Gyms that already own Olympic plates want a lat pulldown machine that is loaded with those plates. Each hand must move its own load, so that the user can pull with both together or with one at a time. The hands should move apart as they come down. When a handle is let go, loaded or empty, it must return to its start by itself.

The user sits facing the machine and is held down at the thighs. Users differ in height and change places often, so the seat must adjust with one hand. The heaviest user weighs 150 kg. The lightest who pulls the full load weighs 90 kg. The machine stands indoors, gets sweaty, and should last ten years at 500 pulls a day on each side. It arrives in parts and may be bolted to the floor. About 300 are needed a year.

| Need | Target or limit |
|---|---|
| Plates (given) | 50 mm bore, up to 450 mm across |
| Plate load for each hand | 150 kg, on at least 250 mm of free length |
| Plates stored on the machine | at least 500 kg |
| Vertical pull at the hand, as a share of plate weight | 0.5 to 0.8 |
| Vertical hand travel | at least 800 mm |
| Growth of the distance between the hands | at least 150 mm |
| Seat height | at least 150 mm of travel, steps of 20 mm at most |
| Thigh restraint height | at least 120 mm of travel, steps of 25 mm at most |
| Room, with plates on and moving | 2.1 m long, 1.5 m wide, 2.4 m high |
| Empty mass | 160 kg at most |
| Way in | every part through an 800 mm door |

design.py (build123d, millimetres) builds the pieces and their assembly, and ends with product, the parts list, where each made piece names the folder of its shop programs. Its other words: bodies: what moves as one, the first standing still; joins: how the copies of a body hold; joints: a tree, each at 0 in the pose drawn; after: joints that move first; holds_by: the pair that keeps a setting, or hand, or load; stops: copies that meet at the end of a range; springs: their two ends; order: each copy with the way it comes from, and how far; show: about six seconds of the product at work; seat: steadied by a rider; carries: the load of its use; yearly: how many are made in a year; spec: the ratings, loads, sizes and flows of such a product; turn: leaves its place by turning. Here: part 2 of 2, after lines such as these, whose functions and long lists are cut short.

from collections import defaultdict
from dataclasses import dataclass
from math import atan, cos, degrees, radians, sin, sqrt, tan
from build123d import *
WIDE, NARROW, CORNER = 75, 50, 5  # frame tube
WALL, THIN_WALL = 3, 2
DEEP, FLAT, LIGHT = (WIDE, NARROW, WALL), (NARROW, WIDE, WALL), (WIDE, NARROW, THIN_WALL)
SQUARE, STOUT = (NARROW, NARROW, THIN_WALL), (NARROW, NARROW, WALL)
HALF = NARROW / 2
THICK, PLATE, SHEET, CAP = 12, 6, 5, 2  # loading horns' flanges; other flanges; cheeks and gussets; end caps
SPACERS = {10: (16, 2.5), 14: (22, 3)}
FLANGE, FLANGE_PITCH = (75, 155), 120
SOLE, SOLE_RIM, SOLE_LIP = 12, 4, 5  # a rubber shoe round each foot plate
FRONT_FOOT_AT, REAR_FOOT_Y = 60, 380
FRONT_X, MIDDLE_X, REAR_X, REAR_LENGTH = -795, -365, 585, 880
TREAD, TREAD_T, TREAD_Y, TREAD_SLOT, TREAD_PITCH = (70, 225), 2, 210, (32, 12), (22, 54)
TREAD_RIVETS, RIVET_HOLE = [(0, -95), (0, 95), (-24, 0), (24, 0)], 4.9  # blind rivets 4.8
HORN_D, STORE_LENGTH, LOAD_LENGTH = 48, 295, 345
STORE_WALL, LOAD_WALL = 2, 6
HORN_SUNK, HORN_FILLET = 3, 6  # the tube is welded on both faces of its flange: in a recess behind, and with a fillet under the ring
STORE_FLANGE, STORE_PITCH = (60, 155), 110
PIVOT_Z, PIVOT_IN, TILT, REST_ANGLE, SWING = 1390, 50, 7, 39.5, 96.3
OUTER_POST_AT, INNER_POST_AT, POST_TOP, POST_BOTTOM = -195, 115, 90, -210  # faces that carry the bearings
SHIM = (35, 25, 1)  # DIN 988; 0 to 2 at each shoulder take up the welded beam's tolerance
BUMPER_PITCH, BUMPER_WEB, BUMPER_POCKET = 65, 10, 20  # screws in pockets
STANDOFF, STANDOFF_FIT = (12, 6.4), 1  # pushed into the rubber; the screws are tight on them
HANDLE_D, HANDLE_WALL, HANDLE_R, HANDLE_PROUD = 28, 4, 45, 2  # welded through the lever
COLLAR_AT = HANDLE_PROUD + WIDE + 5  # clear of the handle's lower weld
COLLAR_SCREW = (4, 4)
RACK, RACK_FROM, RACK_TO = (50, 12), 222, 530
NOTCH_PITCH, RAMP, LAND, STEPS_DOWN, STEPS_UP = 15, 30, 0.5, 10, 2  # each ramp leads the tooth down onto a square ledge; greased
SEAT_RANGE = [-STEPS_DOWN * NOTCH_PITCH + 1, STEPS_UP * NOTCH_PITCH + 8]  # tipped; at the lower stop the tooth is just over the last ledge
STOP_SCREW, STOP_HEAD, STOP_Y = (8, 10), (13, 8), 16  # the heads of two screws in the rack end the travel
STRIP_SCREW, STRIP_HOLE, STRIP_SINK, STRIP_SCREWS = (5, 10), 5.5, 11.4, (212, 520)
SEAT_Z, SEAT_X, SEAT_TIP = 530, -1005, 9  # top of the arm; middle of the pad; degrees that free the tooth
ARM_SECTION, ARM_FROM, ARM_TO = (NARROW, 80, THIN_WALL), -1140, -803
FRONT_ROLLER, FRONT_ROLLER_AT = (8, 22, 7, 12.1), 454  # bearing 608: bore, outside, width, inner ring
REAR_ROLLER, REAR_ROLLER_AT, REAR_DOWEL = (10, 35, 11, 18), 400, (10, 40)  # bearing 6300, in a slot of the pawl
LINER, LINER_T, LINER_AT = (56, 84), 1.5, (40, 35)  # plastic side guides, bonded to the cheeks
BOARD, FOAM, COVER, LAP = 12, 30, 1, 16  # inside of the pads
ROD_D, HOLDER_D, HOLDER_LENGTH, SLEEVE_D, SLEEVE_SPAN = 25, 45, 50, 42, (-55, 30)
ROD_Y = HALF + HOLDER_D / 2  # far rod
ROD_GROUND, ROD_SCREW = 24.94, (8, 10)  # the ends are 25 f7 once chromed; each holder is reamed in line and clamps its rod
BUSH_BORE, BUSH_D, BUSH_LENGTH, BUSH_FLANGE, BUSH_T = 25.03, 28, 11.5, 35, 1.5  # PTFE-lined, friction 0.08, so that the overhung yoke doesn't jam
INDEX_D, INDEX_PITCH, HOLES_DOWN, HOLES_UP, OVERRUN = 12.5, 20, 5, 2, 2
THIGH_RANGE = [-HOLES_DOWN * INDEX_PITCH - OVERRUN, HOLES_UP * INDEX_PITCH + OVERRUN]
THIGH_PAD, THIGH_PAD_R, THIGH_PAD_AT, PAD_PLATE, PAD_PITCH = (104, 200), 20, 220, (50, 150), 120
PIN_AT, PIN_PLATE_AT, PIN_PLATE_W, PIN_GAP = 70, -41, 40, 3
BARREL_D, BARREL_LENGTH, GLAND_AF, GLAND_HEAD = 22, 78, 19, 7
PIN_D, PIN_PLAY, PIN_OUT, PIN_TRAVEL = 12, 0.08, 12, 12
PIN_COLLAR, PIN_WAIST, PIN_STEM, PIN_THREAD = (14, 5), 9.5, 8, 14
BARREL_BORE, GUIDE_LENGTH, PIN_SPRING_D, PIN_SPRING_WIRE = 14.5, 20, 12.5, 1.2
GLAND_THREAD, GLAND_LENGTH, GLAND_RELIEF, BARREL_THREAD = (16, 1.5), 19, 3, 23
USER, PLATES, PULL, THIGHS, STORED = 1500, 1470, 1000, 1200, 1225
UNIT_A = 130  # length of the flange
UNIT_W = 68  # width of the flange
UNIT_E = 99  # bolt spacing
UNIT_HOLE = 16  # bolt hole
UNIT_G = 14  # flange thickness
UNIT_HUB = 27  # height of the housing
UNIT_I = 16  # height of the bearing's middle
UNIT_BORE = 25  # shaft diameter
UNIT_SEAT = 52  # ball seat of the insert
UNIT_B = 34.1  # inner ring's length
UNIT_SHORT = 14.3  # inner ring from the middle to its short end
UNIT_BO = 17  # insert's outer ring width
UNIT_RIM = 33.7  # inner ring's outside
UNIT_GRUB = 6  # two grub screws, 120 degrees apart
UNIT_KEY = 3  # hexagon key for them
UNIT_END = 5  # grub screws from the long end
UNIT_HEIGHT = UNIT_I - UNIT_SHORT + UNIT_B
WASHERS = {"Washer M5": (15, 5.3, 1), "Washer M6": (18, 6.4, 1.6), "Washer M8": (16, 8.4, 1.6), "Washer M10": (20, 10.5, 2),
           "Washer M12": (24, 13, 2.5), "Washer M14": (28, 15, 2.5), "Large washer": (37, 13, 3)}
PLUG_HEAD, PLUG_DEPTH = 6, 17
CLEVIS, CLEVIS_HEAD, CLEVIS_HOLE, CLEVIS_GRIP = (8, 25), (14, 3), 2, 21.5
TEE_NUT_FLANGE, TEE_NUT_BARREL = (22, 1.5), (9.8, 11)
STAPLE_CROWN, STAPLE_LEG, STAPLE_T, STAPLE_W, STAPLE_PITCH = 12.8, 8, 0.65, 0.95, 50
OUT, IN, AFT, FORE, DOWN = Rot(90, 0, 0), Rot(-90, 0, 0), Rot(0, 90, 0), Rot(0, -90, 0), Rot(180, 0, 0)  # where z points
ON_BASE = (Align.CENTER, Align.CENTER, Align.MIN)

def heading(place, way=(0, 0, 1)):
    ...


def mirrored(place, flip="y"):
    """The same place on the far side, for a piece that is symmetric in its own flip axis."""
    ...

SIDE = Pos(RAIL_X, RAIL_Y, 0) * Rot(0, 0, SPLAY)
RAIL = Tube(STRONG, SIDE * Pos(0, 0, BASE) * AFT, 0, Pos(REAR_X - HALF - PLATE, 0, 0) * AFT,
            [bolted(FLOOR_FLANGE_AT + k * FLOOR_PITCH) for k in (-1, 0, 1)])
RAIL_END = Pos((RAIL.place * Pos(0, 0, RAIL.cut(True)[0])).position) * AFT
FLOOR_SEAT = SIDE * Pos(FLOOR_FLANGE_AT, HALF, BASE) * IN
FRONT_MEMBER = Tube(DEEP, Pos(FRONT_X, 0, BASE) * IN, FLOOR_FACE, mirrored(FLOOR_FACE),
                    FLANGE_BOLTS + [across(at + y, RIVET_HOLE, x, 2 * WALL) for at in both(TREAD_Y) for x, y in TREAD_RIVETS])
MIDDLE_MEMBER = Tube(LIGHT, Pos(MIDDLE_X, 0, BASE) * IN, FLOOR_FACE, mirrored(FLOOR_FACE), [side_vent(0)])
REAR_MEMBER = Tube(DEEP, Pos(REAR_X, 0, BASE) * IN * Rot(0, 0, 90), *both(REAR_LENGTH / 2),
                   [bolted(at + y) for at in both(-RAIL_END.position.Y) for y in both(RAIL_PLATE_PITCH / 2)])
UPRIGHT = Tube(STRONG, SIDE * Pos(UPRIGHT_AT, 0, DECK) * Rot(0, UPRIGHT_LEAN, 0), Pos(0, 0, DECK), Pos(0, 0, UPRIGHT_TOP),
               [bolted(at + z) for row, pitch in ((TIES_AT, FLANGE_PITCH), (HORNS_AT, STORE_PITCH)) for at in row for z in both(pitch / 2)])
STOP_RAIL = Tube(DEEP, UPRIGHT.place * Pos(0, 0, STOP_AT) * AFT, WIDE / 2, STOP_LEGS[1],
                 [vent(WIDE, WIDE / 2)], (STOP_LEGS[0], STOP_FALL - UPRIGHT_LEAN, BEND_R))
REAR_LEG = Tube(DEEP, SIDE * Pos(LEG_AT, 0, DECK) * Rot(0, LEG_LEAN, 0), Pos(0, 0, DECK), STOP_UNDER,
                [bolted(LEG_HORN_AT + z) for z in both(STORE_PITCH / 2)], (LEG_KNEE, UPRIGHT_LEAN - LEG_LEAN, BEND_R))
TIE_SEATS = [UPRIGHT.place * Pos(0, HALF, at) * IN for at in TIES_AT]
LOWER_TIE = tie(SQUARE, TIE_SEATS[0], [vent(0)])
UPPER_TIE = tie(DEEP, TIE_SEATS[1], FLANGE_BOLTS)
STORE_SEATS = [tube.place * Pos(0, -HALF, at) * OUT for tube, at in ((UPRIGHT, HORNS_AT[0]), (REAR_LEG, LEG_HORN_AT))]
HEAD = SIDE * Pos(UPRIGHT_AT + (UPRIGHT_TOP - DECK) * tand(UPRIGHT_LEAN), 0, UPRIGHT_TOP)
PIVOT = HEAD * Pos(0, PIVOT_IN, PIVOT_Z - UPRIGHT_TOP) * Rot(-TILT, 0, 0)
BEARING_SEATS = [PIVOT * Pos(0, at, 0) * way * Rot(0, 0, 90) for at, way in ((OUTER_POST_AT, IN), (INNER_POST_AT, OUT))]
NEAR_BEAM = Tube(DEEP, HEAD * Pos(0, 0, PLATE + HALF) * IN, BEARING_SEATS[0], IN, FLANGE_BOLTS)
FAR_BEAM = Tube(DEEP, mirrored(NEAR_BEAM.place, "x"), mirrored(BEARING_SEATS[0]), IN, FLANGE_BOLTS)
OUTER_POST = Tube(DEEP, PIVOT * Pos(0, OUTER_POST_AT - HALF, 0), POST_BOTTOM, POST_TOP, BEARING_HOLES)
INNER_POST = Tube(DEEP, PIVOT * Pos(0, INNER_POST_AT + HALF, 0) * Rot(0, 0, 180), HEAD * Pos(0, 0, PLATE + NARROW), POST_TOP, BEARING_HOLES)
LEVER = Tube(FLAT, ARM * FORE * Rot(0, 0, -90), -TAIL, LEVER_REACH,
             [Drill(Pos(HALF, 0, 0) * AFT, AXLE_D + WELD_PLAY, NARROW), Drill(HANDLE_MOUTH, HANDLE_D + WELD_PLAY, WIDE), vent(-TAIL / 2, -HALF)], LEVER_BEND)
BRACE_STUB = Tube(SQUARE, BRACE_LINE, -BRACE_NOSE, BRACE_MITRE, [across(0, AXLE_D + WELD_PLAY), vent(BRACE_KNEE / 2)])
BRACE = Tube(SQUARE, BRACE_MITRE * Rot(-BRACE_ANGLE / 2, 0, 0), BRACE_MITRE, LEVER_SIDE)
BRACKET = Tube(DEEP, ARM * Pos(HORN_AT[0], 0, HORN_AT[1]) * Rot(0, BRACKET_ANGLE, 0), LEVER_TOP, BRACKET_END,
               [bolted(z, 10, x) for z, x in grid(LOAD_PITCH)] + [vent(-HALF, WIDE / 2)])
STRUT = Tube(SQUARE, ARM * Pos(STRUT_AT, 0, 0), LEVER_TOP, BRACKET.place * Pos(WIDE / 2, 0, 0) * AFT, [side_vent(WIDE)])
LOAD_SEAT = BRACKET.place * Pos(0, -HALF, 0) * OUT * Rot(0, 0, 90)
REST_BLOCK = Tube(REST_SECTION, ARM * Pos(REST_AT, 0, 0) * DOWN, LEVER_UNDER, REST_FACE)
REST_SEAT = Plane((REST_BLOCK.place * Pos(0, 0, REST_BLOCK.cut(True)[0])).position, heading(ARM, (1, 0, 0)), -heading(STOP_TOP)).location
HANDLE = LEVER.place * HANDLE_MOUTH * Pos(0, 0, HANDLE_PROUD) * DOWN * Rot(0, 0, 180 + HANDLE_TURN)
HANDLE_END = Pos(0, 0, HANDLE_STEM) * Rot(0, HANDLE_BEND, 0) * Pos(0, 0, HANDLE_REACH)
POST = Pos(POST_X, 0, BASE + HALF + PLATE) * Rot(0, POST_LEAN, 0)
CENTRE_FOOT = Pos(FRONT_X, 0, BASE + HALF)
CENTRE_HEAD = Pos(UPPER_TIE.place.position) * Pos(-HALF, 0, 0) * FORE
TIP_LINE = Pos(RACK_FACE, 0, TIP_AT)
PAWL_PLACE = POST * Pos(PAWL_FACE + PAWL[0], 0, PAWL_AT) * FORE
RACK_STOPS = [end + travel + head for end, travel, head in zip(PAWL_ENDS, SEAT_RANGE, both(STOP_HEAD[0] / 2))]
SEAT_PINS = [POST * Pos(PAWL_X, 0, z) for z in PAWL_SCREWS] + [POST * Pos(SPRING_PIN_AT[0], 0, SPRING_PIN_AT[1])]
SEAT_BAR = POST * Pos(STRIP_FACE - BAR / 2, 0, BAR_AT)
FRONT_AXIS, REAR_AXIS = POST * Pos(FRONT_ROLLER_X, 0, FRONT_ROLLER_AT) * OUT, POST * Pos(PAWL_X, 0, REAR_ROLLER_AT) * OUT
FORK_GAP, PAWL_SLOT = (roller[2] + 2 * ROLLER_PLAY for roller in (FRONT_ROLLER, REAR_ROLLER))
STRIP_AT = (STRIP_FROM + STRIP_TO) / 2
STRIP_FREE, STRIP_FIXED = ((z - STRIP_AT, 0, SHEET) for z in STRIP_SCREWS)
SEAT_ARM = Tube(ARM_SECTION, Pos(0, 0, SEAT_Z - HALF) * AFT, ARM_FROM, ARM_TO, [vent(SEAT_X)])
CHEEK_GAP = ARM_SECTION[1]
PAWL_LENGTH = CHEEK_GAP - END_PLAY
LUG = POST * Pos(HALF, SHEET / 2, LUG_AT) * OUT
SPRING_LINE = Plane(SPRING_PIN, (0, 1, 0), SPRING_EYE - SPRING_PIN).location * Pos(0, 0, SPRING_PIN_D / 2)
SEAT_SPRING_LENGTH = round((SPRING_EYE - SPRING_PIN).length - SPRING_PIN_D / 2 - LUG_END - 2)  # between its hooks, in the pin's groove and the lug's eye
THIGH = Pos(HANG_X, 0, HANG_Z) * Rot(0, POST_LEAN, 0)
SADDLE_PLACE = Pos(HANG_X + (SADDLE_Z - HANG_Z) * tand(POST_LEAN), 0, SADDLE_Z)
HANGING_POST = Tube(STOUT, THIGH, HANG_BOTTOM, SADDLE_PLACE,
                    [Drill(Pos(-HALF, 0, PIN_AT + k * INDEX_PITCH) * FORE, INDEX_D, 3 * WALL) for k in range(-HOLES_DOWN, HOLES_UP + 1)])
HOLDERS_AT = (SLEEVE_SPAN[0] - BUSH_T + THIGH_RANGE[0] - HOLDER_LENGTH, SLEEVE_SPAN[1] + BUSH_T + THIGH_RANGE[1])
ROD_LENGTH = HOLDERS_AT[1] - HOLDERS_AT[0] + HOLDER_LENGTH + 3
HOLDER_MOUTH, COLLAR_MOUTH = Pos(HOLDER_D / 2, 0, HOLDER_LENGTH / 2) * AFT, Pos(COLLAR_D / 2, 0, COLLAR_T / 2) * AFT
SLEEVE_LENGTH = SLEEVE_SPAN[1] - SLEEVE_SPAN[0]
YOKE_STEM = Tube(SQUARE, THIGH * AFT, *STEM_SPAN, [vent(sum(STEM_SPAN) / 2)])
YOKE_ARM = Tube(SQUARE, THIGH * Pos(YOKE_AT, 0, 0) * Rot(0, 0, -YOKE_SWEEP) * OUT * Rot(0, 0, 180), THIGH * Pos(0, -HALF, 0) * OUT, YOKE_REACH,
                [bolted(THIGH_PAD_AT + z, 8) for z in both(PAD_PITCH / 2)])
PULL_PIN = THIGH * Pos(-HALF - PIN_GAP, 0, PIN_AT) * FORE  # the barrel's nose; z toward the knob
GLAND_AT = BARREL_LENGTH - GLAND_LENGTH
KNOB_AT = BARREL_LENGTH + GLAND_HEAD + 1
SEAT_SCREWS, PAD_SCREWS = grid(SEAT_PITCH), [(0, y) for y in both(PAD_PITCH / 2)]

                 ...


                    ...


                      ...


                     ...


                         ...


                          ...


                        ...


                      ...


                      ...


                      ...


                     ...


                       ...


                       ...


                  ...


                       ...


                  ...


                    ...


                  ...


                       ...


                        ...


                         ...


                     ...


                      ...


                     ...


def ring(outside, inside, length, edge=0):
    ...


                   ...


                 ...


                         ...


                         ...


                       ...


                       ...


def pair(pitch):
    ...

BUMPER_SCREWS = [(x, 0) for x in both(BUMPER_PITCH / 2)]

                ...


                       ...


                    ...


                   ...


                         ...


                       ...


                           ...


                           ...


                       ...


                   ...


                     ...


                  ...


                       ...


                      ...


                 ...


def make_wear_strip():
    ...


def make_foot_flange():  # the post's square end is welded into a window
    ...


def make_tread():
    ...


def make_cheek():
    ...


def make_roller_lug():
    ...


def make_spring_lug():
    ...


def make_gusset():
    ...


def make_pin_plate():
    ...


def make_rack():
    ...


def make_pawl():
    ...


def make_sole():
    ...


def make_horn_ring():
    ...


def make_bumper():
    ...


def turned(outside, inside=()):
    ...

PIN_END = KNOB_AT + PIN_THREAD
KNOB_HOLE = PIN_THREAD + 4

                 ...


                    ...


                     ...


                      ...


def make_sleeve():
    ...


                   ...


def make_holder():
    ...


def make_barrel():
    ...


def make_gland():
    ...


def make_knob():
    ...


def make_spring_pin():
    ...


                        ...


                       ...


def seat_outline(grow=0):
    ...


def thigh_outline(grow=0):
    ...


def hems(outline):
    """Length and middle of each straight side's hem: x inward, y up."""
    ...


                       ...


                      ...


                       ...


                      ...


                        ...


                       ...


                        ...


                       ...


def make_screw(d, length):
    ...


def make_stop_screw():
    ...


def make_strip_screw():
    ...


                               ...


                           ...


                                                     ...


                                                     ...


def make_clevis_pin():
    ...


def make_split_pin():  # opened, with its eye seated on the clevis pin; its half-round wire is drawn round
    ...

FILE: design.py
def make_rivet():  # as set, without its mandrel
    grip = TREAD_T + WALL
    return turned([(5.2, -grip - 4.8), (7, -grip - 2), (7, -grip), (4.8, -grip), (4.8, 0), (10.1, 0), (10.1, 0.7), (6, 2)], [(3, -grip - 4.8), (3, 2)])


def make_lock_nut(d, flats, body, high):
    with BuildPart() as part:
        with BuildSketch():
            RegularPolygon(flats / 2, 6, major_radius=False)
        extrude(amount=body)
        Cylinder(0.47 * flats, high, align=ON_BASE)
        fillet(part.edges().group_by(Axis.Z)[-1], 1.2)
        Hole(d / 2)
    return part.part

def make_tee_nut():  # without the four prongs that sink into the board
    (flange, sheet), (barrel, high) = TEE_NUT_FLANGE, TEE_NUT_BARREL
    return turned([(barrel, sheet - high), (barrel, 0), (flange, 0), (flange, sheet)], [(8, sheet - high), (8, sheet)])


def make_staple():
    with BuildPart() as part:
        with BuildSketch(Plane.XZ.shift_origin((0, 0, STAPLE_T))):
            Rectangle(STAPLE_CROWN, STAPLE_LEG, align=(Align.CENTER, Align.MAX))
            with Locations((0, -STAPLE_T)):
                Rectangle(STAPLE_CROWN - 2 * STAPLE_T, STAPLE_LEG, align=(Align.CENTER, Align.MAX), mode=Mode.SUBTRACT)
        extrude(amount=STAPLE_W / 2, both=True)
    return part.part


def make_plug(d, wall):  # its ribs, 1 over the bore, are drawn squeezed flat
    with BuildPart() as part:
        Cylinder(d / 2, PLUG_HEAD, align=ON_BASE)
        fillet(part.edges().group_by(Axis.Z)[-1], PLUG_HEAD - 1)
        with Locations((0, 0, -PLUG_DEPTH)):
            Cylinder(d / 2 - wall, PLUG_DEPTH, align=ON_BASE)
            Cylinder(d / 2 - wall - 2, PLUG_DEPTH, align=ON_BASE, mode=Mode.SUBTRACT)
    return part.part


def make_bush():
    return turned([(BUSH_D, BUSH_T - BUSH_LENGTH), (BUSH_D, 0), (BUSH_FLANGE, 0), (BUSH_FLANGE, BUSH_T)], [(BUSH_BORE, BUSH_T - BUSH_LENGTH), (BUSH_BORE, BUSH_T)])


def make_bearing_housing():
    with BuildPart() as housing:
        with BuildSketch():
            Circle(UNIT_W / 2)
            with Locations((-UNIT_E / 2, 0), (UNIT_E / 2, 0)):
                Circle((UNIT_A - UNIT_E) / 2)
            make_hull()
        extrude(amount=UNIT_G)
        fillet(housing.edges().group_by(Axis.Z)[-1], 1.5)
        with Locations((0, 0, UNIT_G)):
            Cone(UNIT_W / 2 - 2, 0.46 * UNIT_W, UNIT_HUB - UNIT_G, align=(Align.CENTER, Align.CENTER, Align.MIN))
        with Locations(Pos(0, 0, (UNIT_G + UNIT_HUB) / 2 + 1) * Rot(0, 0, -50) * Rot(0, 90, 0)):  # the grease nipple
            Cylinder(3.5, UNIT_W / 2 + 4, align=(Align.CENTER, Align.CENTER, Align.MIN))
            Cylinder(2.2, UNIT_W / 2 + 8, align=(Align.CENTER, Align.CENTER, Align.MIN))
        with Locations((0, 0, UNIT_I)):
            Sphere(UNIT_SEAT / 2 + 0.05, mode=Mode.SUBTRACT)  # the insert swivels in this seat
        with Locations((0, 0, UNIT_I / 2)):
            Box(UNIT_SEAT + 0.1, UNIT_BO + 0.6, UNIT_I, mode=Mode.SUBTRACT)  # the insert goes in here, turned on edge
        Cylinder(0.43 * UNIT_W, 0.7 * UNIT_G, mode=Mode.SUBTRACT)  # the back is hollow
        with Locations((-UNIT_E / 2, 0), (UNIT_E / 2, 0)):
            Cylinder(UNIT_HOLE / 2, 3 * UNIT_G, mode=Mode.SUBTRACT)
    return housing.part


def make_bearing_outer_ring():
    with BuildPart() as ring:
        Sphere(UNIT_SEAT / 2)
        Cylinder(UNIT_SEAT, UNIT_BO, mode=Mode.INTERSECT)
        Cylinder(UNIT_RIM / 2 + 0.05, UNIT_BO, mode=Mode.SUBTRACT)
        with Locations((0, 0, -UNIT_BO / 2), (0, 0, UNIT_BO / 2)):
            Cylinder(0.2 * UNIT_RIM + 0.3 * UNIT_SEAT, 2.4, mode=Mode.SUBTRACT)  # the seals lie a little deep
    return Pos(0, 0, UNIT_I) * ring.part

def make_bearing_inner_ring():
    with BuildPart() as ring:
        Cylinder(UNIT_RIM / 2, UNIT_B, align=(Align.CENTER, Align.CENTER, Align.MIN))
        chamfer(ring.edges().filter_by(GeomType.CIRCLE), 0.6)
        Cylinder(UNIT_BORE / 2, 3 * UNIT_B, mode=Mode.SUBTRACT)
        for turn in (-100, 20):
            side = Pos(0, 0, UNIT_B - UNIT_END) * Rot(0, 0, turn) * Pos(UNIT_RIM / 2, 0, 0) * Rot(0, 90, 0)
            with Locations(side):
                Cylinder(UNIT_GRUB / 2, 1.6, mode=Mode.SUBTRACT)  # a grub screw, just under the surface
            with BuildSketch(Plane(side)):
                RegularPolygon(UNIT_KEY / sqrt(3), 6)
            extrude(amount=-3, mode=Mode.SUBTRACT)
    return Pos(0, 0, UNIT_I - UNIT_SHORT) * ring.part


# Sub-assemblies: where each copy sits, how it comes in and what it is joined to
PLACES, JOINS = defaultdict(list), []
UP, BACK = (0, 0, 1), (0, 0, -1)

class Unit:
    """Places are given for the near side; a far unit mirrors them. A way is in the piece's own axes."""

    def __init__(self, name, far=False):
        self.name, self.far = name + (" far" if far else ""), far
        self.steps, self.copies = [], []

    def way(self, place, way):
        x, y, z = heading(place, way)
        return [x, -y if self.far else y, z]

    def copy(self, piece, place, flip="y"):
        PLACES[piece].append(mirrored(place, flip) if self.far else place)
        self.copies.append(f"{piece}-{len(PLACES[piece])}")
        return self.copies[-1]

    def add(self, piece, place, to=(), join="weld", way=UP, travel=40, flip="y", **step):
        copy = self.copy(piece, place, flip)
        self.steps.append({"put": [copy], **(step or {"from": self.way(place, way), "travel": travel})})
        JOINS.extend([copy, other, join] for other in to)
        return copy

    def tube(self, piece, tube, to=(), **how):
        """A tube with its spacers."""
        copy = self.add(piece, tube.place, to, **how)
        for hole in tube.holes:
            if hole.bolt in SPACERS:
                self.add(f"Spacer M{hole.bolt}", tube.place * hole.mouth * Pos(0, 0, -NARROW), [copy], travel=NARROW + 5)
        return copy

    def cap(self, tube, copy, far=True):
        piece = {SQUARE: "Square cap", STOUT: "Square cap", ARM_SECTION: "Arm cap"}.get(tube.section, "Cap")
        return self.add(piece, tube.tip(far) * Rot(0, 0, 90 * (tube.section == FLAT)), [copy])

    def screw(self, place, d, length, washer=None):
        washer = washer or f"Washer M{d}"
        self.add(washer, place, travel=10)
        return self.add(f"Screw M{d}x{length}", place * Pos(0, 0, WASHERS[washer][2]), travel=length + 3)

    def bolt(self, place, d=12, length=80, grip=NARROW + PLATE, washer=None, backing=None):
        self.screw(place, d, length, washer)
        behind, backing = place * Pos(0, 0, -grip) * DOWN, backing or f"Washer M{d}"
        self.add(backing, behind, travel=length - grip + 2)
        self.add(f"Lock nut M{d}", behind * Pos(0, 0, WASHERS[backing][2]), travel=length - grip)

    def roller(self, name, axis, bearing, way):
        inner, outer = (self.copy(f"{name} roller {part} ring", axis * Pos(0, 0, -bearing[2] / 2)) for part in ("inner", "outer"))
        self.steps.append({"put": [inner, outer], "from": self.way(axis, way), "travel": 40})
        return inner

    def take(self, unit, way=UP, travel=100, **step):
        self.steps += [{"group": unit.name, "steps": unit.steps}, {"put": ["@" + unit.name], **(step or {"from": list(way), "travel": travel})}]
        self.copies += unit.copies

    def sides(self):
        """The unit as seen from each side, for pairs of pieces in it."""
        far = Unit(self.name, True)
        far.steps, far.copies = self.steps, self.copies
        return self, far


def side_frame(far):
    u = Unit("side frame", far)
    rail = u.tube("Rail", RAIL, flip="x")
    u.cap(RAIL, rail, False)
    u.add("Rail plate", RAIL_END, [rail])
    stand = SIDE * Pos(FRONT_FOOT_AT, 0, 0) * Rot(0, 0, 90)
    foot = u.add("Foot", stand * Pos(0, 0, SOLE), [rail], way=BACK)
    upright = u.tube("Upright", UPRIGHT, [rail])
    u.add("Flange", HEAD, [upright])
    leg = u.tube("Rear leg", REAR_LEG, [rail])
    stop = u.add("Stop rail", STOP_RAIL.place, [upright, leg], way=(0, 1, 0), travel=60)
    u.cap(STOP_RAIL, stop)
    u.add("Sole", stand, [foot], "glue", way=BACK)
    return u


def floor_frame():
    u = Unit("floor frame")
    members = [u.tube("Front member", FRONT_MEMBER)]
    flange = u.add("Floor flange", FLOOR_SEAT, members, way=BACK)
    members.append(u.add("Middle member", MIDDLE_MEMBER.place, [flange]))
    u.sides()[1].add("Floor flange", FLOOR_SEAT, members, way=BACK)
    return u


def cross_tie(piece, tube, seat):
    u = Unit(piece.lower())
    bar = u.tube(piece, tube)
    for side in u.sides():
        side.add("Flange", seat, [bar], way=BACK)
    return u


def rear_member():
    u = Unit("rear member")
    bar = u.tube("Rear member", REAR_MEMBER)
    feet = []
    for side in u.sides():
        side.cap(REAR_MEMBER, bar, False)
        feet.append(side.add("Foot", Pos(REAR_X, -REAR_FOOT_Y, SOLE), [bar], way=BACK))
    for side, foot in zip(u.sides(), feet):
        side.add("Sole", Pos(REAR_X, -REAR_FOOT_Y, 0), [foot], "glue", way=BACK)
    return u


def pivot_beam():
    u = Unit("pivot beam")
    near = u.tube("Near beam", NEAR_BEAM)
    for side, beam in zip(u.sides(), (near, u.tube("Far beam", FAR_BEAM, [near], way=BACK))):
        post = side.tube("Outer post", OUTER_POST, [beam], way=(0, -1, 0), flip="x")
        side.cap(OUTER_POST, post)
        side.cap(OUTER_POST, post, False)
        side.cap(INNER_POST, side.tube("Inner post", INNER_POST, [beam], flip="x"))
    return u


def horn(name, kind, seat, thickness, length, far):
    u = Unit(name, far)
    flange = u.add(f"{kind} flange", seat)
    tube = u.add(f"{kind} horn", seat * Pos(0, 0, HORN_SUNK), [flange])
    u.add("Horn ring", seat * Pos(0, 0, thickness), [tube], "press", travel=length + 5)
    u.add(f"{kind} plug", seat * Pos(0, 0, HORN_SUNK + length), [tube], "press")
    return u


def lever(far):
    u = Unit("lever", far)
    arm = u.add("Lever", LEVER.place)
    u.cap(LEVER, arm)
    u.cap(LEVER, arm, False)
    axle = u.add("Axle", PIVOT * Pos(0, (OUTER_POST_AT + INNER_POST_AT) / 2, 0) * OUT, [arm], travel=200)
    stub = u.add("Brace stub", BRACE_STUB.place, [axle], way=(0, -1, 0), travel=130, flip="x")
    u.cap(BRACE_STUB, stub, False)
    u.add("Brace", BRACE.place, [stub, arm], way=(-1, 0, 0), travel=80, flip="x")
    strut = u.add("Strut", STRUT.place, [arm])
    u.cap(BRACKET, u.tube("Bracket", BRACKET, [arm, strut], way=(-1, 0, 0)))
    block = u.add("Rest block", REST_BLOCK.place, [arm], flip="x")
    u.add("Rest plate", REST_SEAT, [block])
    handle = u.add("Handle", HANDLE, [arm], travel=100)
    u.add("Collar", HANDLE * Pos(0, 0, COLLAR_AT), along=handle)
    u.add("Collar screw", HANDLE * Pos(0, 0, COLLAR_AT) * COLLAR_MOUTH, travel=10)
    u.add("Handle plug", HANDLE * DOWN, [handle], "press")
    u.add("Grip", HANDLE, [handle], "press", along=handle)
    u.add("Grip cap", HANDLE * HANDLE_END, [handle], "glue")
    bumper = u.add("Bumper", REST_SEAT * Pos(0, 0, PLATE))
    for x, y in BUMPER_SCREWS:
        u.add("Standoff", REST_SEAT * Pos(x, y, PLATE), [bumper], "press")
        u.screw(REST_SEAT * Pos(x, y, PLATE + BUMPER_WEB), 6, 20)
    u.take(horn("loading horn", "Loading", LOAD_SEAT, THICK, LOAD_LENGTH, far), u.way(LOAD_SEAT, UP))
    for mouth in BRACKET.mouths():
        u.bolt(mouth * Pos(0, 0, THICK), 10, grip=NARROW + THICK)
    for seat in BEARING_SEATS:
        u.add("Shim", seat * Pos(0, 0, UNIT_HEIGHT), way=BACK)
    moving = list(u.copies)
    for seat in BEARING_SEATS:
        parts = [u.copy(f"Bearing {part}", seat) for part in ("housing", "outer ring", "inner ring")]
        u.steps.append({"put": parts, "from": u.way(seat, BACK), "travel": UNIT_HEIGHT + 5})
        moving.append(parts[2])
    return u, moving


def pad(kind, outline, seat, screws, far=False):
    u = Unit(f"{kind.lower()} pad", far)
    board = u.add(f"{kind} board", seat)
    for x, y in screws:
        u.add("Tee nut", seat * Pos(x, y, BOARD), [board], "press")
    u.add(f"{kind} foam", seat, [board], "glue")
    sewn = Unit(f"{kind.lower()} cover", far)
    sewn.add(f"{kind} cover", seat, [sewn.add(f"{kind} band", seat)], "sew")
    u.take(sewn, u.way(seat, UP), 60)
    for length, plane in hems(outline):
        count = round(length / STAPLE_PITCH) + 1
        for k in range(count):
            u.add("Staple", seat * plane.location * Pos(LAP / 2, -COVER, length * ((k + 0.5) / count - 0.5)) * AFT * OUT, travel=15)
    return u


def seat_carriage():
    u = Unit("seat carriage")
    arm = u.add("Seat arm", SEAT_ARM.place)
    u.cap(SEAT_ARM, arm)
    u.cap(SEAT_ARM, arm, False)
    u.add("Seat plate", Pos(SEAT_X, 0, SEAT_Z), [arm])
    cheek = Pos(SEAT_BAR.position) * OUT
    near = u.add("Cheek", cheek * Pos(0, 0, CHEEK_GAP / 2), [arm])
    bar = u.add("Seat bar", SEAT_BAR * OUT * Pos(0, 0, -CHEEK_GAP / 2), [near], way=BACK)
    for z in (FORK_GAP / 2, -FORK_GAP / 2 - SHEET):
        u.add("Roller lug", Pos(FRONT_AXIS.position) * OUT * Pos(0, 0, z), [arm], way=(0, 1, 0))
    far = u.add("Cheek", cheek * Pos(0, 0, -CHEEK_GAP / 2 - SHEET), [arm, bar], way=BACK)
    for side, plate_copy in zip(u.sides(), (near, far)):
        side.add("Liner", cheek * Pos(*LINER_AT, CHEEK_GAP / 2) * DOWN, [plate_copy], "glue", travel=10)
    u.roller("Front", FRONT_AXIS, FRONT_ROLLER, (0, 1, 0))
    head, tail = (FRONT_AXIS * way * Pos(0, 0, FORK_GAP / 2 + SHEET) for way in (Pos(), DOWN))
    u.add("Clevis pin", head, path=[[0, -CLEVIS[1] - 1, 0], [0, 0, 40]])
    u.add("Washer M8", tail, travel=10)
    u.add("Split pin", head * Pos(CLEVIS[0] / 2, 0, -CLEVIS_GRIP) * AFT * Rot(0, 0, 90), travel=20)
    u.take(pad("Seat", seat_outline, Pos(SEAT_X, 0, SEAT_Z + SHEET), SEAT_SCREWS))
    for x, y in SEAT_SCREWS:
        u.screw(Pos(SEAT_X + x, y, SEAT_Z) * DOWN, 8, 20)
    return u


def thigh_carriage():
    u = Unit("thigh carriage")
    stem = u.add("Yoke stem", YOKE_STEM.place)
    u.cap(YOKE_STEM, stem)
    u.cap(YOKE_STEM, stem, False)
    gussets = [u.add("Gusset", THIGH * Pos(0, 0, HALF), [stem]), u.add("Gusset", THIGH * Pos(0, 0, -HALF - SHEET), [stem], way=BACK)]
    pin_plate = u.add("Pin plate", THIGH * Pos(PIN_PLATE_AT, 0, PIN_AT) * FORE, gussets[:1], way=(1, 0, 0))
    u.add("Barrel", PULL_PIN, [pin_plate])
    under = YOKE_ARM.place * Pos(0, HALF, THIGH_PAD_AT) * IN
    sleeves = []
    for side in u.sides():
        sleeves.append(side.add("Sleeve", THIGH * Pos(0, -ROD_Y, SLEEVE_SPAN[0]), gussets, travel=SLEEVE_LENGTH + 10))
        arm = side.tube("Yoke arm", YOKE_ARM, [stem])
        side.cap(YOKE_ARM, arm)
        side.add("Pad plate", under, [arm])
    for side, sleeve in zip(u.sides(), sleeves):
        side.add("Bush", THIGH * Pos(0, -ROD_Y, SLEEVE_SPAN[0]) * DOWN, [sleeve], "press")
        side.add("Bush", THIGH * Pos(0, -ROD_Y, SLEEVE_SPAN[1]), [sleeve], "press")
        side.take(pad("Thigh", thigh_outline, under * Pos(0, 0, SHEET), PAD_SCREWS, side.far), side.way(under, UP))
        for mouth in YOKE_ARM.mouths():
            side.screw(mouth, 8, 70)
    plunger = u.add("Plunger", PULL_PIN, travel=BARREL_LENGTH + 20)
    u.add("Pin spring", PULL_PIN * Pos(0, 0, GUIDE_LENGTH + PIN_COLLAR[1]), travel=BARREL_LENGTH + 10)
    u.add("Gland", PULL_PIN * Pos(0, 0, BARREL_LENGTH))
    u.add("Knob", PULL_PIN * Pos(0, 0, KNOB_AT), [plunger], "glue")  # thread locker
    return u


def centre_frame(seat, thigh):
    u = Unit("centre frame")
    tube = u.add("Centre tube", POST)
    u.add("Foot flange", CENTRE_FOOT, [tube], way=BACK)
    u.add("Flange", CENTRE_HEAD, [tube], way=BACK)
    rack = POST * Pos(HALF, 0, 0) * AFT * Rot(0, 0, 180)
    u.add("Rack", rack, [tube])
    u.add("Spring lug", LUG, [tube], way=(1, 0, 0))
    post = u.add("Hanging post", THIGH, [u.add("Saddle", SADDLE_PLACE, [tube], way=BACK)], way=BACK)
    u.cap(HANGING_POST, post, False)
    holders = [THIGH * Pos(0, -ROD_Y, z) * Rot(0, 0, turn) for z, turn in zip(HOLDERS_AT, (-90, 180))]
    for side in u.sides():
        for holder in holders:
            side.add("Holder", holder, [post], way=(1, 0, 0))
    strip = POST * Pos(-HALF, 0, STRIP_AT) * FORE
    u.add("Wear strip", strip)
    u.add("Strip screw", strip * Pos(STRIP_FIXED) * Pos(0, 0, -0.1), travel=15)
    u.screw(strip * Pos(STRIP_FREE), *STRIP_SCREW)
    u.take(thigh, path=[list(heading(THIGH, move)) for move in ((-52, 0, 0), (0, 0, -350), (250, 0, 0))])
    for x in RACK_STOPS:
        u.add("Washer M8", rack * Pos(x, STOP_Y, RACK[1]), travel=10)
        u.add("Stop screw", rack * Pos(x, STOP_Y, RACK[1] + WASHERS["Washer M8"][2]), travel=15)
    for side in u.sides():
        side.add("Guide rod", holders[0], way=BACK, travel=ROD_LENGTH + 10)
        for holder in holders:
            side.add("Rod screw", holder * HOLDER_MOUTH, travel=15)
    u.take(seat, (-1, 0, 0), 200)
    fitted = len(u.copies)
    catch = Unit("catch")
    catch.add("Pawl", PAWL_PLACE)
    inner = catch.roller("Rear", REAR_AXIS, REAR_ROLLER, (1, 0, 0))
    catch.add("Rear dowel", REAR_AXIS * Pos(0, 0, -REAR_DOWEL[1] / 2), [inner], "press", travel=PAWL_LENGTH)
    u.take(catch, heading(PAWL_PLACE, BACK), 70)
    u.add("Spring pin", SEAT_PINS[2] * OUT, way=(1, 0, 0))
    for side in u.sides():
        for pin in SEAT_PINS:
            side.screw(pin * Pos(0, -CHEEK_GAP / 2 - SHEET, 0) * OUT, 10, 25)
    on_seat = [copy for copy in seat.copies + u.copies[fitted:] if "outer ring" not in copy]
    u.add("Seat spring", SPRING_LINE, way=(1, 0, 0))
    return u, on_seat


machine = Unit("machine")
machine.take(floor_frame())
machine.take(side_frame(False), (0, -1, 0))

machine.take(cross_tie("Lower tie", LOWER_TIE, TIE_SEATS[0]), (0, 1, 0))
machine.take(cross_tie("Upper tie", UPPER_TIE, TIE_SEATS[1]), (0, 1, 0))
machine.take(side_frame(True), (0, 1, 0))
machine.take(rear_member(), (1, 0, 0))
machine.take(pivot_beam())
for side in machine.sides():
    for mouth in RAIL.mouths() + REAR_MEMBER.mouths()[:2] + NEAR_BEAM.mouths():
        side.bolt(mouth, washer="Large washer")
    for mouth in UPRIGHT.mouths()[:4]:
        side.bolt(mouth)
seat, thigh = seat_carriage(), thigh_carriage()
centre, on_seat = centre_frame(seat, thigh)
machine.take(centre, (-1, 0, 0.2), 200)
for flange in (CENTRE_FOOT, CENTRE_HEAD):
    for x, y in pair(FLANGE_PITCH):
        machine.bolt(flange * Pos(x, y, PLATE), backing="Large washer")
levers = []

for side in machine.sides():
    unit, moving = lever(side.far)
    levers.append(moving)
    side.take(unit, side.way(PIVOT, UP), 250)
    for mouth in OUTER_POST.mouths() + INNER_POST.mouths():
        side.bolt(mouth, 14, 90, grip=NARROW + UNIT_G)
    for k, seat_place in enumerate(STORE_SEATS, 1):
        side.take(horn(f"storage horn {k}", "Storage", seat_place, PLATE, STORE_LENGTH, side.far), side.way(seat_place, UP))
        for x, y in pair(STORE_PITCH):
            side.bolt(seat_place * Pos(x, y, PLATE), washer="Large washer" if k < 2 else None, backing="Large washer")
    tread = CENTRE_FOOT * Pos(0, -TREAD_Y, 0)
    side.add("Tread", tread)
    for x, y in TREAD_RIVETS:
        side.add("Rivet", tread * Pos(x, y, TREAD_T))


def copies(piece, shape):
    return [place * shape for place in PLACES[piece]]


if __name__ == "__main__":
    assembly = Compound(children=[
        *copies("Rail", make_rail()),  # Rail
        *copies("Upright", make_upright()),  # Upright
        *copies("Stop rail", make_stop_rail()),  # Stop rail
        *copies("Rear leg", make_rear_leg()),  # Rear leg
        *copies("Front member", make_front_member()),  # Front member
        *copies("Middle member", make_middle_member()),  # Middle member
        *copies("Rear member", make_rear_member()),  # Rear member
        *copies("Lower tie", make_lower_tie()),  # Lower tie
        *copies("Upper tie", make_upper_tie()),  # Upper tie
        *copies("Near beam", make_near_beam()),  # Near beam
        *copies("Far beam", make_far_beam()),  # Far beam
        *copies("Outer post", make_outer_post()),  # Outer post
        *copies("Inner post", make_inner_post()),  # Inner post
        *copies("Lever", make_lever()),  # Lever
        *copies("Brace stub", make_brace_stub()),  # Brace stub
        *copies("Brace", make_brace()),  # Brace
        *copies("Bracket", make_bracket()),  # Bracket
        *copies("Strut", make_strut()),  # Strut
        *copies("Rest block", make_rest_block()),  # Rest block
        *copies("Centre tube", make_centre_tube()),  # Centre tube
        *copies("Hanging post", make_hanging_post()),  # Hanging post
        *copies("Seat arm", make_seat_arm()),  # Seat arm
        *copies("Yoke stem", make_yoke_stem()),  # Yoke stem
        *copies("Yoke arm", make_yoke_arm()),  # Yoke arm
        *copies("Handle", make_handle()),  # Handle
        *copies("Seat bar", make_seat_bar()),  # Seat bar
        *copies("Spacer M10", make_spacer_m10()),  # Spacer M10
        *copies("Spacer M14", make_spacer_m14()),  # Spacer M14
        *copies("Cap", make_cap()),  # Cap
        *copies("Square cap", make_square_cap()),  # Square cap
        *copies("Arm cap", make_arm_cap()),  # Arm cap
        *copies("Flange", make_flange()),  # Flange
        *copies("Foot flange", make_foot_flange()),  # Foot flange
        *copies("Floor flange", make_floor_flange()),  # Floor flange
        *copies("Rail plate", make_rail_plate()),  # Rail plate
        *copies("Storage flange", make_storage_flange()),  # Storage flange
        *copies("Loading flange", make_loading_flange()),  # Loading flange
        *copies("Foot", make_foot()),  # Foot
        *copies("Saddle", make_saddle()),  # Saddle
        *copies("Rest plate", make_rest_plate()),  # Rest plate
        *copies("Wear strip", make_wear_strip()),  # Wear strip
        *copies("Seat plate", make_seat_plate()),  # Seat plate
        *copies("Pad plate", make_pad_plate()),  # Pad plate
        *copies("Cheek", make_cheek()),  # Cheek
        *copies("Spring lug", make_spring_lug()),  # Spring lug
        *copies("Roller lug", make_roller_lug()),  # Roller lug
        *copies("Gusset", make_gusset()),  # Gusset
        *copies("Pin plate", make_pin_plate()),  # Pin plate
        *copies("Rack", make_rack()),  # Rack
        *copies("Sleeve", make_sleeve()),  # Sleeve
        *copies("Holder", make_holder()),  # Holder
        *copies("Barrel", make_barrel()),  # Barrel
        *copies("Axle", make_axle()),  # Axle
        *copies("Storage horn", make_storage_horn()),  # Storage horn
        *copies("Loading horn", make_loading_horn()),  # Loading horn
        *copies("Tread", make_tread()),  # Tread
        *copies("Guide rod", make_guide_rod()),  # Guide rod
        *copies("Pawl", make_pawl()),  # Pawl
        *copies("Plunger", make_plunger()),  # Plunger
        *copies("Gland", make_gland()),  # Gland
        *copies("Spring pin", make_spring_pin()),  # Spring pin
        *copies("Collar", make_collar()),  # Collar
        *copies("Grip cap", make_grip_cap()),  # Grip cap
        *copies("Knob", make_knob()),  # Knob
        *copies("Liner", make_liner()),  # Liner
        *copies("Seat spring", make_seat_spring()),  # Seat spring
        *copies("Pin spring", make_pin_spring()),  # Pin spring
        *copies("Sole", make_sole()),  # Sole
        *copies("Horn ring", make_horn_ring()),  # Horn ring
        *copies("Bumper", make_bumper()),  # Bumper
        *copies("Seat board", make_seat_board()),  # Seat board
        *copies("Thigh board", make_thigh_board()),  # Thigh board
        *copies("Seat foam", make_seat_foam()),  # Seat foam
        *copies("Thigh foam", make_thigh_foam()),  # Thigh foam
        *copies("Seat cover", make_seat_cover()),  # Seat cover
        *copies("Thigh cover", make_thigh_cover()),  # Thigh cover
        *copies("Seat band", make_seat_band()),  # Seat band
        *copies("Thigh band", make_thigh_band()),  # Thigh band
        *copies("Screw M5x10", make_screw(*STRIP_SCREW)),  # Screw M5x10
        *copies("Screw M6x20", make_screw(6, 20)),  # Screw M6x20
        *copies("Screw M8x20", make_screw(8, 20)),  # Screw M8x20
        *copies("Screw M8x70", make_screw(8, 70)),  # Screw M8x70
        *copies("Screw M10x25", make_screw(10, 25)),  # Screw M10x25
        *copies("Screw M10x80", make_screw(10, 80)),  # Screw M10x80
        *copies("Screw M12x80", make_screw(12, 80)),  # Screw M12x80
        *copies("Screw M14x90", make_screw(14, 90)),  # Screw M14x90
        *copies("Washer M5", ring(*WASHERS["Washer M5"])),  # Washer M5
        *copies("Washer M6", ring(*WASHERS["Washer M6"])),  # Washer M6
        *copies("Washer M8", ring(*WASHERS["Washer M8"])),  # Washer M8
        *copies("Washer M10", ring(*WASHERS["Washer M10"])),  # Washer M10
        *copies("Washer M12", ring(*WASHERS["Washer M12"])),  # Washer M12
        *copies("Washer M14", ring(*WASHERS["Washer M14"])),  # Washer M14
        *copies("Lock nut M10", make_lock_nut(10, 16, 8.4, 11.4)),  # Lock nut M10
        *copies("Lock nut M12", make_lock_nut(12, 18, 10.8, 14.4)),  # Lock nut M12
        *copies("Lock nut M14", make_lock_nut(14, 21, 12.8, 17)),  # Lock nut M14
        *copies("Stop screw", make_stop_screw()),  # Stop screw
        *copies("Strip screw", make_strip_screw()),  # Strip screw
        *copies("Rod screw", make_set_screw(*ROD_SCREW)),  # Rod screw
        *copies("Collar screw", make_set_screw(*COLLAR_SCREW)),  # Collar screw
        *copies("Clevis pin", make_clevis_pin()),  # Clevis pin
        *copies("Split pin", make_split_pin()),  # Split pin
        *copies("Rear dowel", make_dowel(*REAR_DOWEL)),  # Rear dowel
        *copies("Front roller inner ring", make_inner_ring(*FRONT_ROLLER)),  # Front roller inner ring
        *copies("Front roller outer ring", make_outer_ring(*FRONT_ROLLER)),  # Front roller outer ring
        *copies("Rear roller inner ring", make_inner_ring(*REAR_ROLLER)),  # Rear roller inner ring
        *copies("Rear roller outer ring", make_outer_ring(*REAR_ROLLER)),  # Rear roller outer ring
        *copies("Rivet", make_rivet()),  # Rivet
        *copies("Shim", ring(*SHIM)),  # Shim
        *copies("Standoff", ring(*STANDOFF, BUMPER_WEB)),  # Standoff
        *copies("Large washer", ring(*WASHERS["Large washer"])),  # Large washer
        *copies("Tee nut", make_tee_nut()),  # Tee nut
        *copies("Staple", make_staple()),  # Staple
        *copies("Storage plug", make_plug(HORN_D, STORE_WALL)),  # Storage plug
        *copies("Loading plug", make_plug(HORN_D, LOAD_WALL)),  # Loading plug
        *copies("Handle plug", make_plug(HANDLE_D, HANDLE_WALL)),  # Handle plug
        *copies("Grip", make_grip()),  # Grip
        *copies("Bush", make_bush()),  # Bush
        *copies("Bearing housing", make_bearing_housing()),  # Bearing housing
        *copies("Bearing outer ring", make_bearing_outer_ring()),  # Bearing outer ring
        *copies("Bearing inner ring", make_bearing_inner_ring()),  # Bearing inner ring
    ])

WELDED = ["Stop rail", "Rear leg", "Front member", "Middle member", "Rear member", "Lower tie", "Upper tie", "Near beam",
          "Far beam", "Outer post", "Inner post", "Lever", "Brace stub", "Brace", "Bracket", "Strut", "Rest block", "Hanging post",
          "Seat arm", "Yoke stem", "Yoke arm", "Handle", "Seat bar", "Cap", "Square cap", "Arm cap", "Flange", "Foot flange", "Floor flange", "Rail plate",
          "Storage flange", "Loading flange", "Foot", "Saddle", "Rest plate", "Seat plate", "Pad plate", "Cheek",
          "Spring lug", "Roller lug", "Gusset", "Pin plate", "Rack", "Sleeve", "Holder", "Barrel", "Axle",
          *(f"Spacer M{d}" for d in SPACERS)]  # MIG welded, then powder coated
MADE = [(WELDED, "mild steel S235", "#141414 paint"),
        (["Rail", "Upright", "Centre tube"], "structural steel S355", "#141414 paint"),  # thin walls under bolts; the centre tube's carries the hanging post
        (["Storage horn", "Loading horn", "Tread"], "stainless steel 304", "stainless steel"),  # horns: welded with 309L, masked from the powder
        (["Guide rod"], "steel C45", "chrome"),
        (["Pawl"], "steel C45", "black zinc steel"),
        (["Plunger"], "alloy steel 42CrMo4", "zinc steel"),
        (["Gland", "Spring pin"], "free-cutting steel 11SMnPb30", "zinc steel"),
        (["Collar", "Grip cap", "Knob"], "aluminium 6061-T6", "aluminium"),
        (["Wear strip"], "acetal (POM)", "black plastic"),
        (["Liner"], "PET", "black plastic"),
        (["Seat spring", "Pin spring"], "spring steel", "blackened steel"),
        (["Sole", "Horn ring", "Bumper"], "rubber NR", "black rubber"),
        (["Seat board", "Thigh board"], "plywood", "plywood"),
        (["Seat foam", "Thigh foam"], "foam", "grey foam"),
        (["Seat cover", "Thigh cover", "Seat band", "Thigh band"], "fabric", "#1c1c1c plastic")]  # polyurethane-coated stretch cloth
UNIT_NAME = "oval flanged bearing unit UCFL205, shaft 25, bolts 99 apart"


def bought(name, material, finish, grams, **more):
    return {"bought": name, "material": material, "finish": finish, "grams": grams, **more}


def thread(male, d, pitch, start, end):
    return [{"male": male, "d": d, "pitch": pitch, "from": [0, 0, start], "to": [0, 0, end]}]


def line(place, way=UP, far=False):
    place = mirrored(place) if far else place
    return {"at": list(place.position), "axis": list(heading(place, way))}


YOKE_LOW = {"pin": PIN_TRAVEL, "thigh": -HOLES_DOWN * INDEX_PITCH}
DETAILS = {"Barrel": {"threads": thread(False, *GLAND_THREAD, BARREL_LENGTH - BARREL_THREAD, BARREL_LENGTH)},
           "Gland": {"threads": thread(True, *GLAND_THREAD, -GLAND_LENGTH, -GLAND_RELIEF)},
           "Plunger": {"threads": thread(True, PIN_STEM, 1.25, KNOB_AT, PIN_END)},
           "Knob": {"threads": thread(False, PIN_STEM, 1.25, 0, KNOB_HOLE)}}
product = {
    "name": "Plate-loaded wide pulldown",
    "yearly": 300,
    "pieces": {
        **{name: {"folder": name.lower().replace(" ", "_"), "material": material, "finish": finish, **DETAILS.get(name, {})}
           for names, material, finish in MADE for name in names},
        # screws without a lock nut, and the gland, go in with thread locker, which has no join here
        **{f"Screw {size}": {"bought": f"ISO7380 {size}", "finish": "zinc steel"} for size in ("M5x10", "M6x20", "M8x20", "M8x70", "M10x25", "M10x80")},
        **{f"Screw M{d}x{n}": bought(f"button head socket screw M{d} x {n}, class 10.9", "steel", "zinc steel", grams, threads=thread(True, d, pitch, 0, -n))
           for d, pitch, n, grams in ((12, 1.75, 80, 75), (14, 2, 90, 115))},
        **{f"Washer M{d}": {"bought": f"ISO7089 M{d}"} for d in (8, 10, 12, 14)},
        **{f"Lock nut M{d}": {"bought": f"ISO10511 M{d}"} for d in (10, 12, 14)},
        "Stop screw": {"bought": "ISO4762 M8x10", "finish": "zinc steel"},
        "Strip screw": {"bought": "ISO10642 M5x10", "finish": "zinc steel"},
        "Rod screw": {"bought": "ISO4026 M8x10", "finish": "zinc steel"},
        "Collar screw": {"bought": "ISO4026 M4x4", "finish": "zinc steel"},
        "Clevis pin": bought("clevis pin ISO2341 B 8 x 25, 2 mm cross hole, zinc-plated", "free-cutting steel", "zinc steel", 13.3),
        "Split pin": bought("opened split pin ISO1234 2 x 16, in 8 mm pin, zinc-plated steel", "mild steel", "zinc steel", 0.4, flexible=True),
        "Rear dowel": {"bought": "ISO2338 10x40"},
        **{f"Front roller {part} ring": {"bought": "BEARING 608"} for part in ("inner", "outer")},
        **{f"Rear roller {part} ring": bought("sealed ball bearing 6300-2RS, 10 x 35 x 11", "bearing steel 100Cr6", "bright steel", grams)
           for part, grams in (("inner", 15), ("outer", 38))},
        "Rivet": bought("steel blind rivet 4.8 x 10, dome, zinc steel, grip 4 to 6", "mild steel", "zinc steel", 2.3, set=True),
        "Shim": bought("shim ring 25 x 35 x 1, steel, DIN 988", "steel strip, cold rolled", "steel", 3.7),
        "Standoff": bought("aluminium round spacer M6 x 10, plain, outside 12", "aluminium", "plain aluminium", 2.2),
        "Washer M5": bought("large or penny washer ISO7093 M5, 15 x 1, zinc steel", "mild steel", "zinc steel", 1.2),
        "Washer M6": bought("large or penny washer ISO7093 M6, 18 x 1.6, zinc steel", "mild steel", "zinc steel", 2.8),
        "Large washer": bought("large or penny washer ISO7093 M12, 37 x 3, zinc steel", "mild steel", "zinc steel", 22.2),
        "Tee nut": bought("tee nut M8 x 11, four prongs, steel", "mild steel", "zinc steel", 6.1, threads=thread(False, 8, 1.25, -9.5, 1.5)),
        "Staple": bought("staple 80/8, crown 12.8 x leg 8, upholstery", "zinc steel", "zinc steel", 0.13),
        "Storage plug": bought("ribbed tube end plug for tube dia. 48 x 2", "polyethylene", "black plastic", 12),
        "Loading plug": bought("ribbed tube end plug for tube dia. 48 x 6", "polyethylene", "black plastic", 12),
        "Handle plug": bought("ribbed tube end plug for tube dia. 28 x 4", "polyethylene", "black plastic", 4),
        "Grip": bought("rubber grip sleeve, bore 27, stretched to 33 x 28", "rubber", "black rubber", 90),
        "Bush": bought("flanged composite bush 25 x 28 x 11.5, flange 35", "mild steel strip with sintered bronze and PTFE lining", "tin-plated steel", 14.7),
        "Bearing housing": bought(UNIT_NAME, "cast iron", "black paint", 430),
        "Bearing outer ring": bought(UNIT_NAME, "bearing steel 100Cr6 with rubber seals", "bright steel", 105),
        "Bearing inner ring": bought(UNIT_NAME, "bearing steel 100Cr6", "bright steel", 86),
    },
    "bodies": {"frame": ["Rail-1"], "near lever": levers[0], "far lever": levers[1], "seat": on_seat,
               "front roller": ["Front roller outer ring-1"], "rear roller": ["Rear roller outer ring-1"],
               "thigh": [c for c in thigh.copies if c not in ("Plunger-1", "Knob-1")], "pull pin": ["Plunger-1", "Knob-1"]},
    "joins": JOINS,  # the bearings' grub screws, which lock the inner rings to the axles, have no join here
    "joints": [
        # the user's reach ends the pull at about 65. Swung on by hand, the grip meets the yoke at 80 to 85 in the five upper
        # thigh settings; with the yoke low, the lever goes on to the beam
        {"name": "near pull", "type": "hinge", "on": "frame", "moves": "near lever", **line(PIVOT * OUT), "range": [0, SWING], "after": YOKE_LOW},
        {"name": "far pull", "type": "hinge", "on": "frame", "moves": "far lever", **line(PIVOT * IN, far=True), "range": [0, SWING], "after": YOKE_LOW},
        # the seat has no pivot pin: it rocks from bar and tooth onto its two rollers, about this line
        {"name": "seat", "type": "turn-slide", "on": "frame", "moves": "seat", **line(POST * TIP_LINE), "about": [0, 1, 0],
         "range": {"slide": SEAT_RANGE, "turn": [0, SEAT_TIP]}, "after": {"seat.turn": SEAT_TIP}, "holds_by": ["Pawl-1", "Rack-1"]},
        {"name": "front roller", "type": "hinge", "on": "seat", "moves": "front roller", **line(FRONT_AXIS)},
        {"name": "rear roller", "type": "hinge", "on": "seat", "moves": "rear roller", **line(REAR_AXIS)},
        {"name": "thigh", "type": "slide", "on": "frame", "moves": "thigh", **line(THIGH * Pos(0, -ROD_Y, 0)), "range": THIGH_RANGE,
         "after": {"pin": PIN_TRAVEL}, "holds_by": ["Plunger-1", "Hanging post-1"]},
        {"name": "pin", "type": "slide", "on": "thigh", "moves": "pull pin", **line(PULL_PIN), "range": [0, PIN_TRAVEL]},
    ],
    "stops": [{"joint": "near pull", "at": 0, "between": ["Bumper-1", "Stop rail-1"]},
              {"joint": "far pull", "at": 0, "between": ["Bumper-2", "Stop rail-2"]},
              {"joint": "near pull", "at": SWING, "between": ["Lever-1", "Near beam-1"]},
              {"joint": "far pull", "at": SWING, "between": ["Lever-2", "Far beam-1"]},
              {"joint": "seat.turn", "at": SEAT_TIP, "between": ["Front roller outer ring-1", "Wear strip-1"]},
              {"joint": "seat.slide", "at": SEAT_RANGE[0], "between": ["Pawl-1", "Stop screw-1"]},
              {"joint": "seat.slide", "at": SEAT_RANGE[1], "between": ["Pawl-1", "Stop screw-2"]},
              {"joint": "thigh", "at": THIGH_RANGE[0], "between": ["Bush-1", "Holder-1"]},
              {"joint": "thigh", "at": THIGH_RANGE[1], "between": ["Bush-2", "Holder-2"]},
              {"joint": "pin", "at": 0, "between": ["Plunger-1", "Barrel-1"]},
              {"joint": "pin", "at": PIN_TRAVEL, "between": ["Plunger-1", "Gland-1"]}],
    "springs": [{"copy": "Seat spring-1", "from": ["seat", list(SPRING_LINE.position)], "to": ["frame", list((SPRING_LINE * Pos(0, 0, SEAT_SPRING_LENGTH)).position)]},
                {"copy": "Pin spring-1", "from": ["pull pin", list(PLACES["Pin spring"][0].position)], "to": ["thigh", list((PULL_PIN * Pos(0, 0, GLAND_AT)).position)]}],
    "order": machine.steps,
    "show": [{"move": move, "seconds": seconds} for move, seconds in (
        ({"seat.turn": SEAT_TIP, "pin": PIN_TRAVEL}, 0.3), ({"seat.slide": -6 * NOTCH_PITCH, "thigh": HOLES_UP * INDEX_PITCH}, 0.7),
        ({"seat.turn": 0, "pin": 0}, 0.3), ({"near pull": 65, "far pull": 65}, 1.2), ({"near pull": 0, "far pull": 0}, 1),
        ({"near pull": 65}, 0.8), ({"near pull": 0, "far pull": 65}, 1), ({"far pull": 0}, 0.8))],

    "carries": [{"on": ["Seat cover-1"], "newtons": USER},
                *({"on": [f"Loading horn-{k}"], "newtons": PLATES} for k in (1, 2)),
                {"on": [f"Storage horn-{k}" for k in range(1, 5)], "newtons": 4 * STORED},
                {"on": ["Thigh cover-1", "Thigh cover-2"], "newtons": THIGHS, "way": [0, 0, 1]}],
    "spec": {"size": [1820, 1280, 2010], "grams": 154000,
             "loads": [{"joint": f"{side} pull", "newtons": PULL} for side in ("near", "far")]},
}
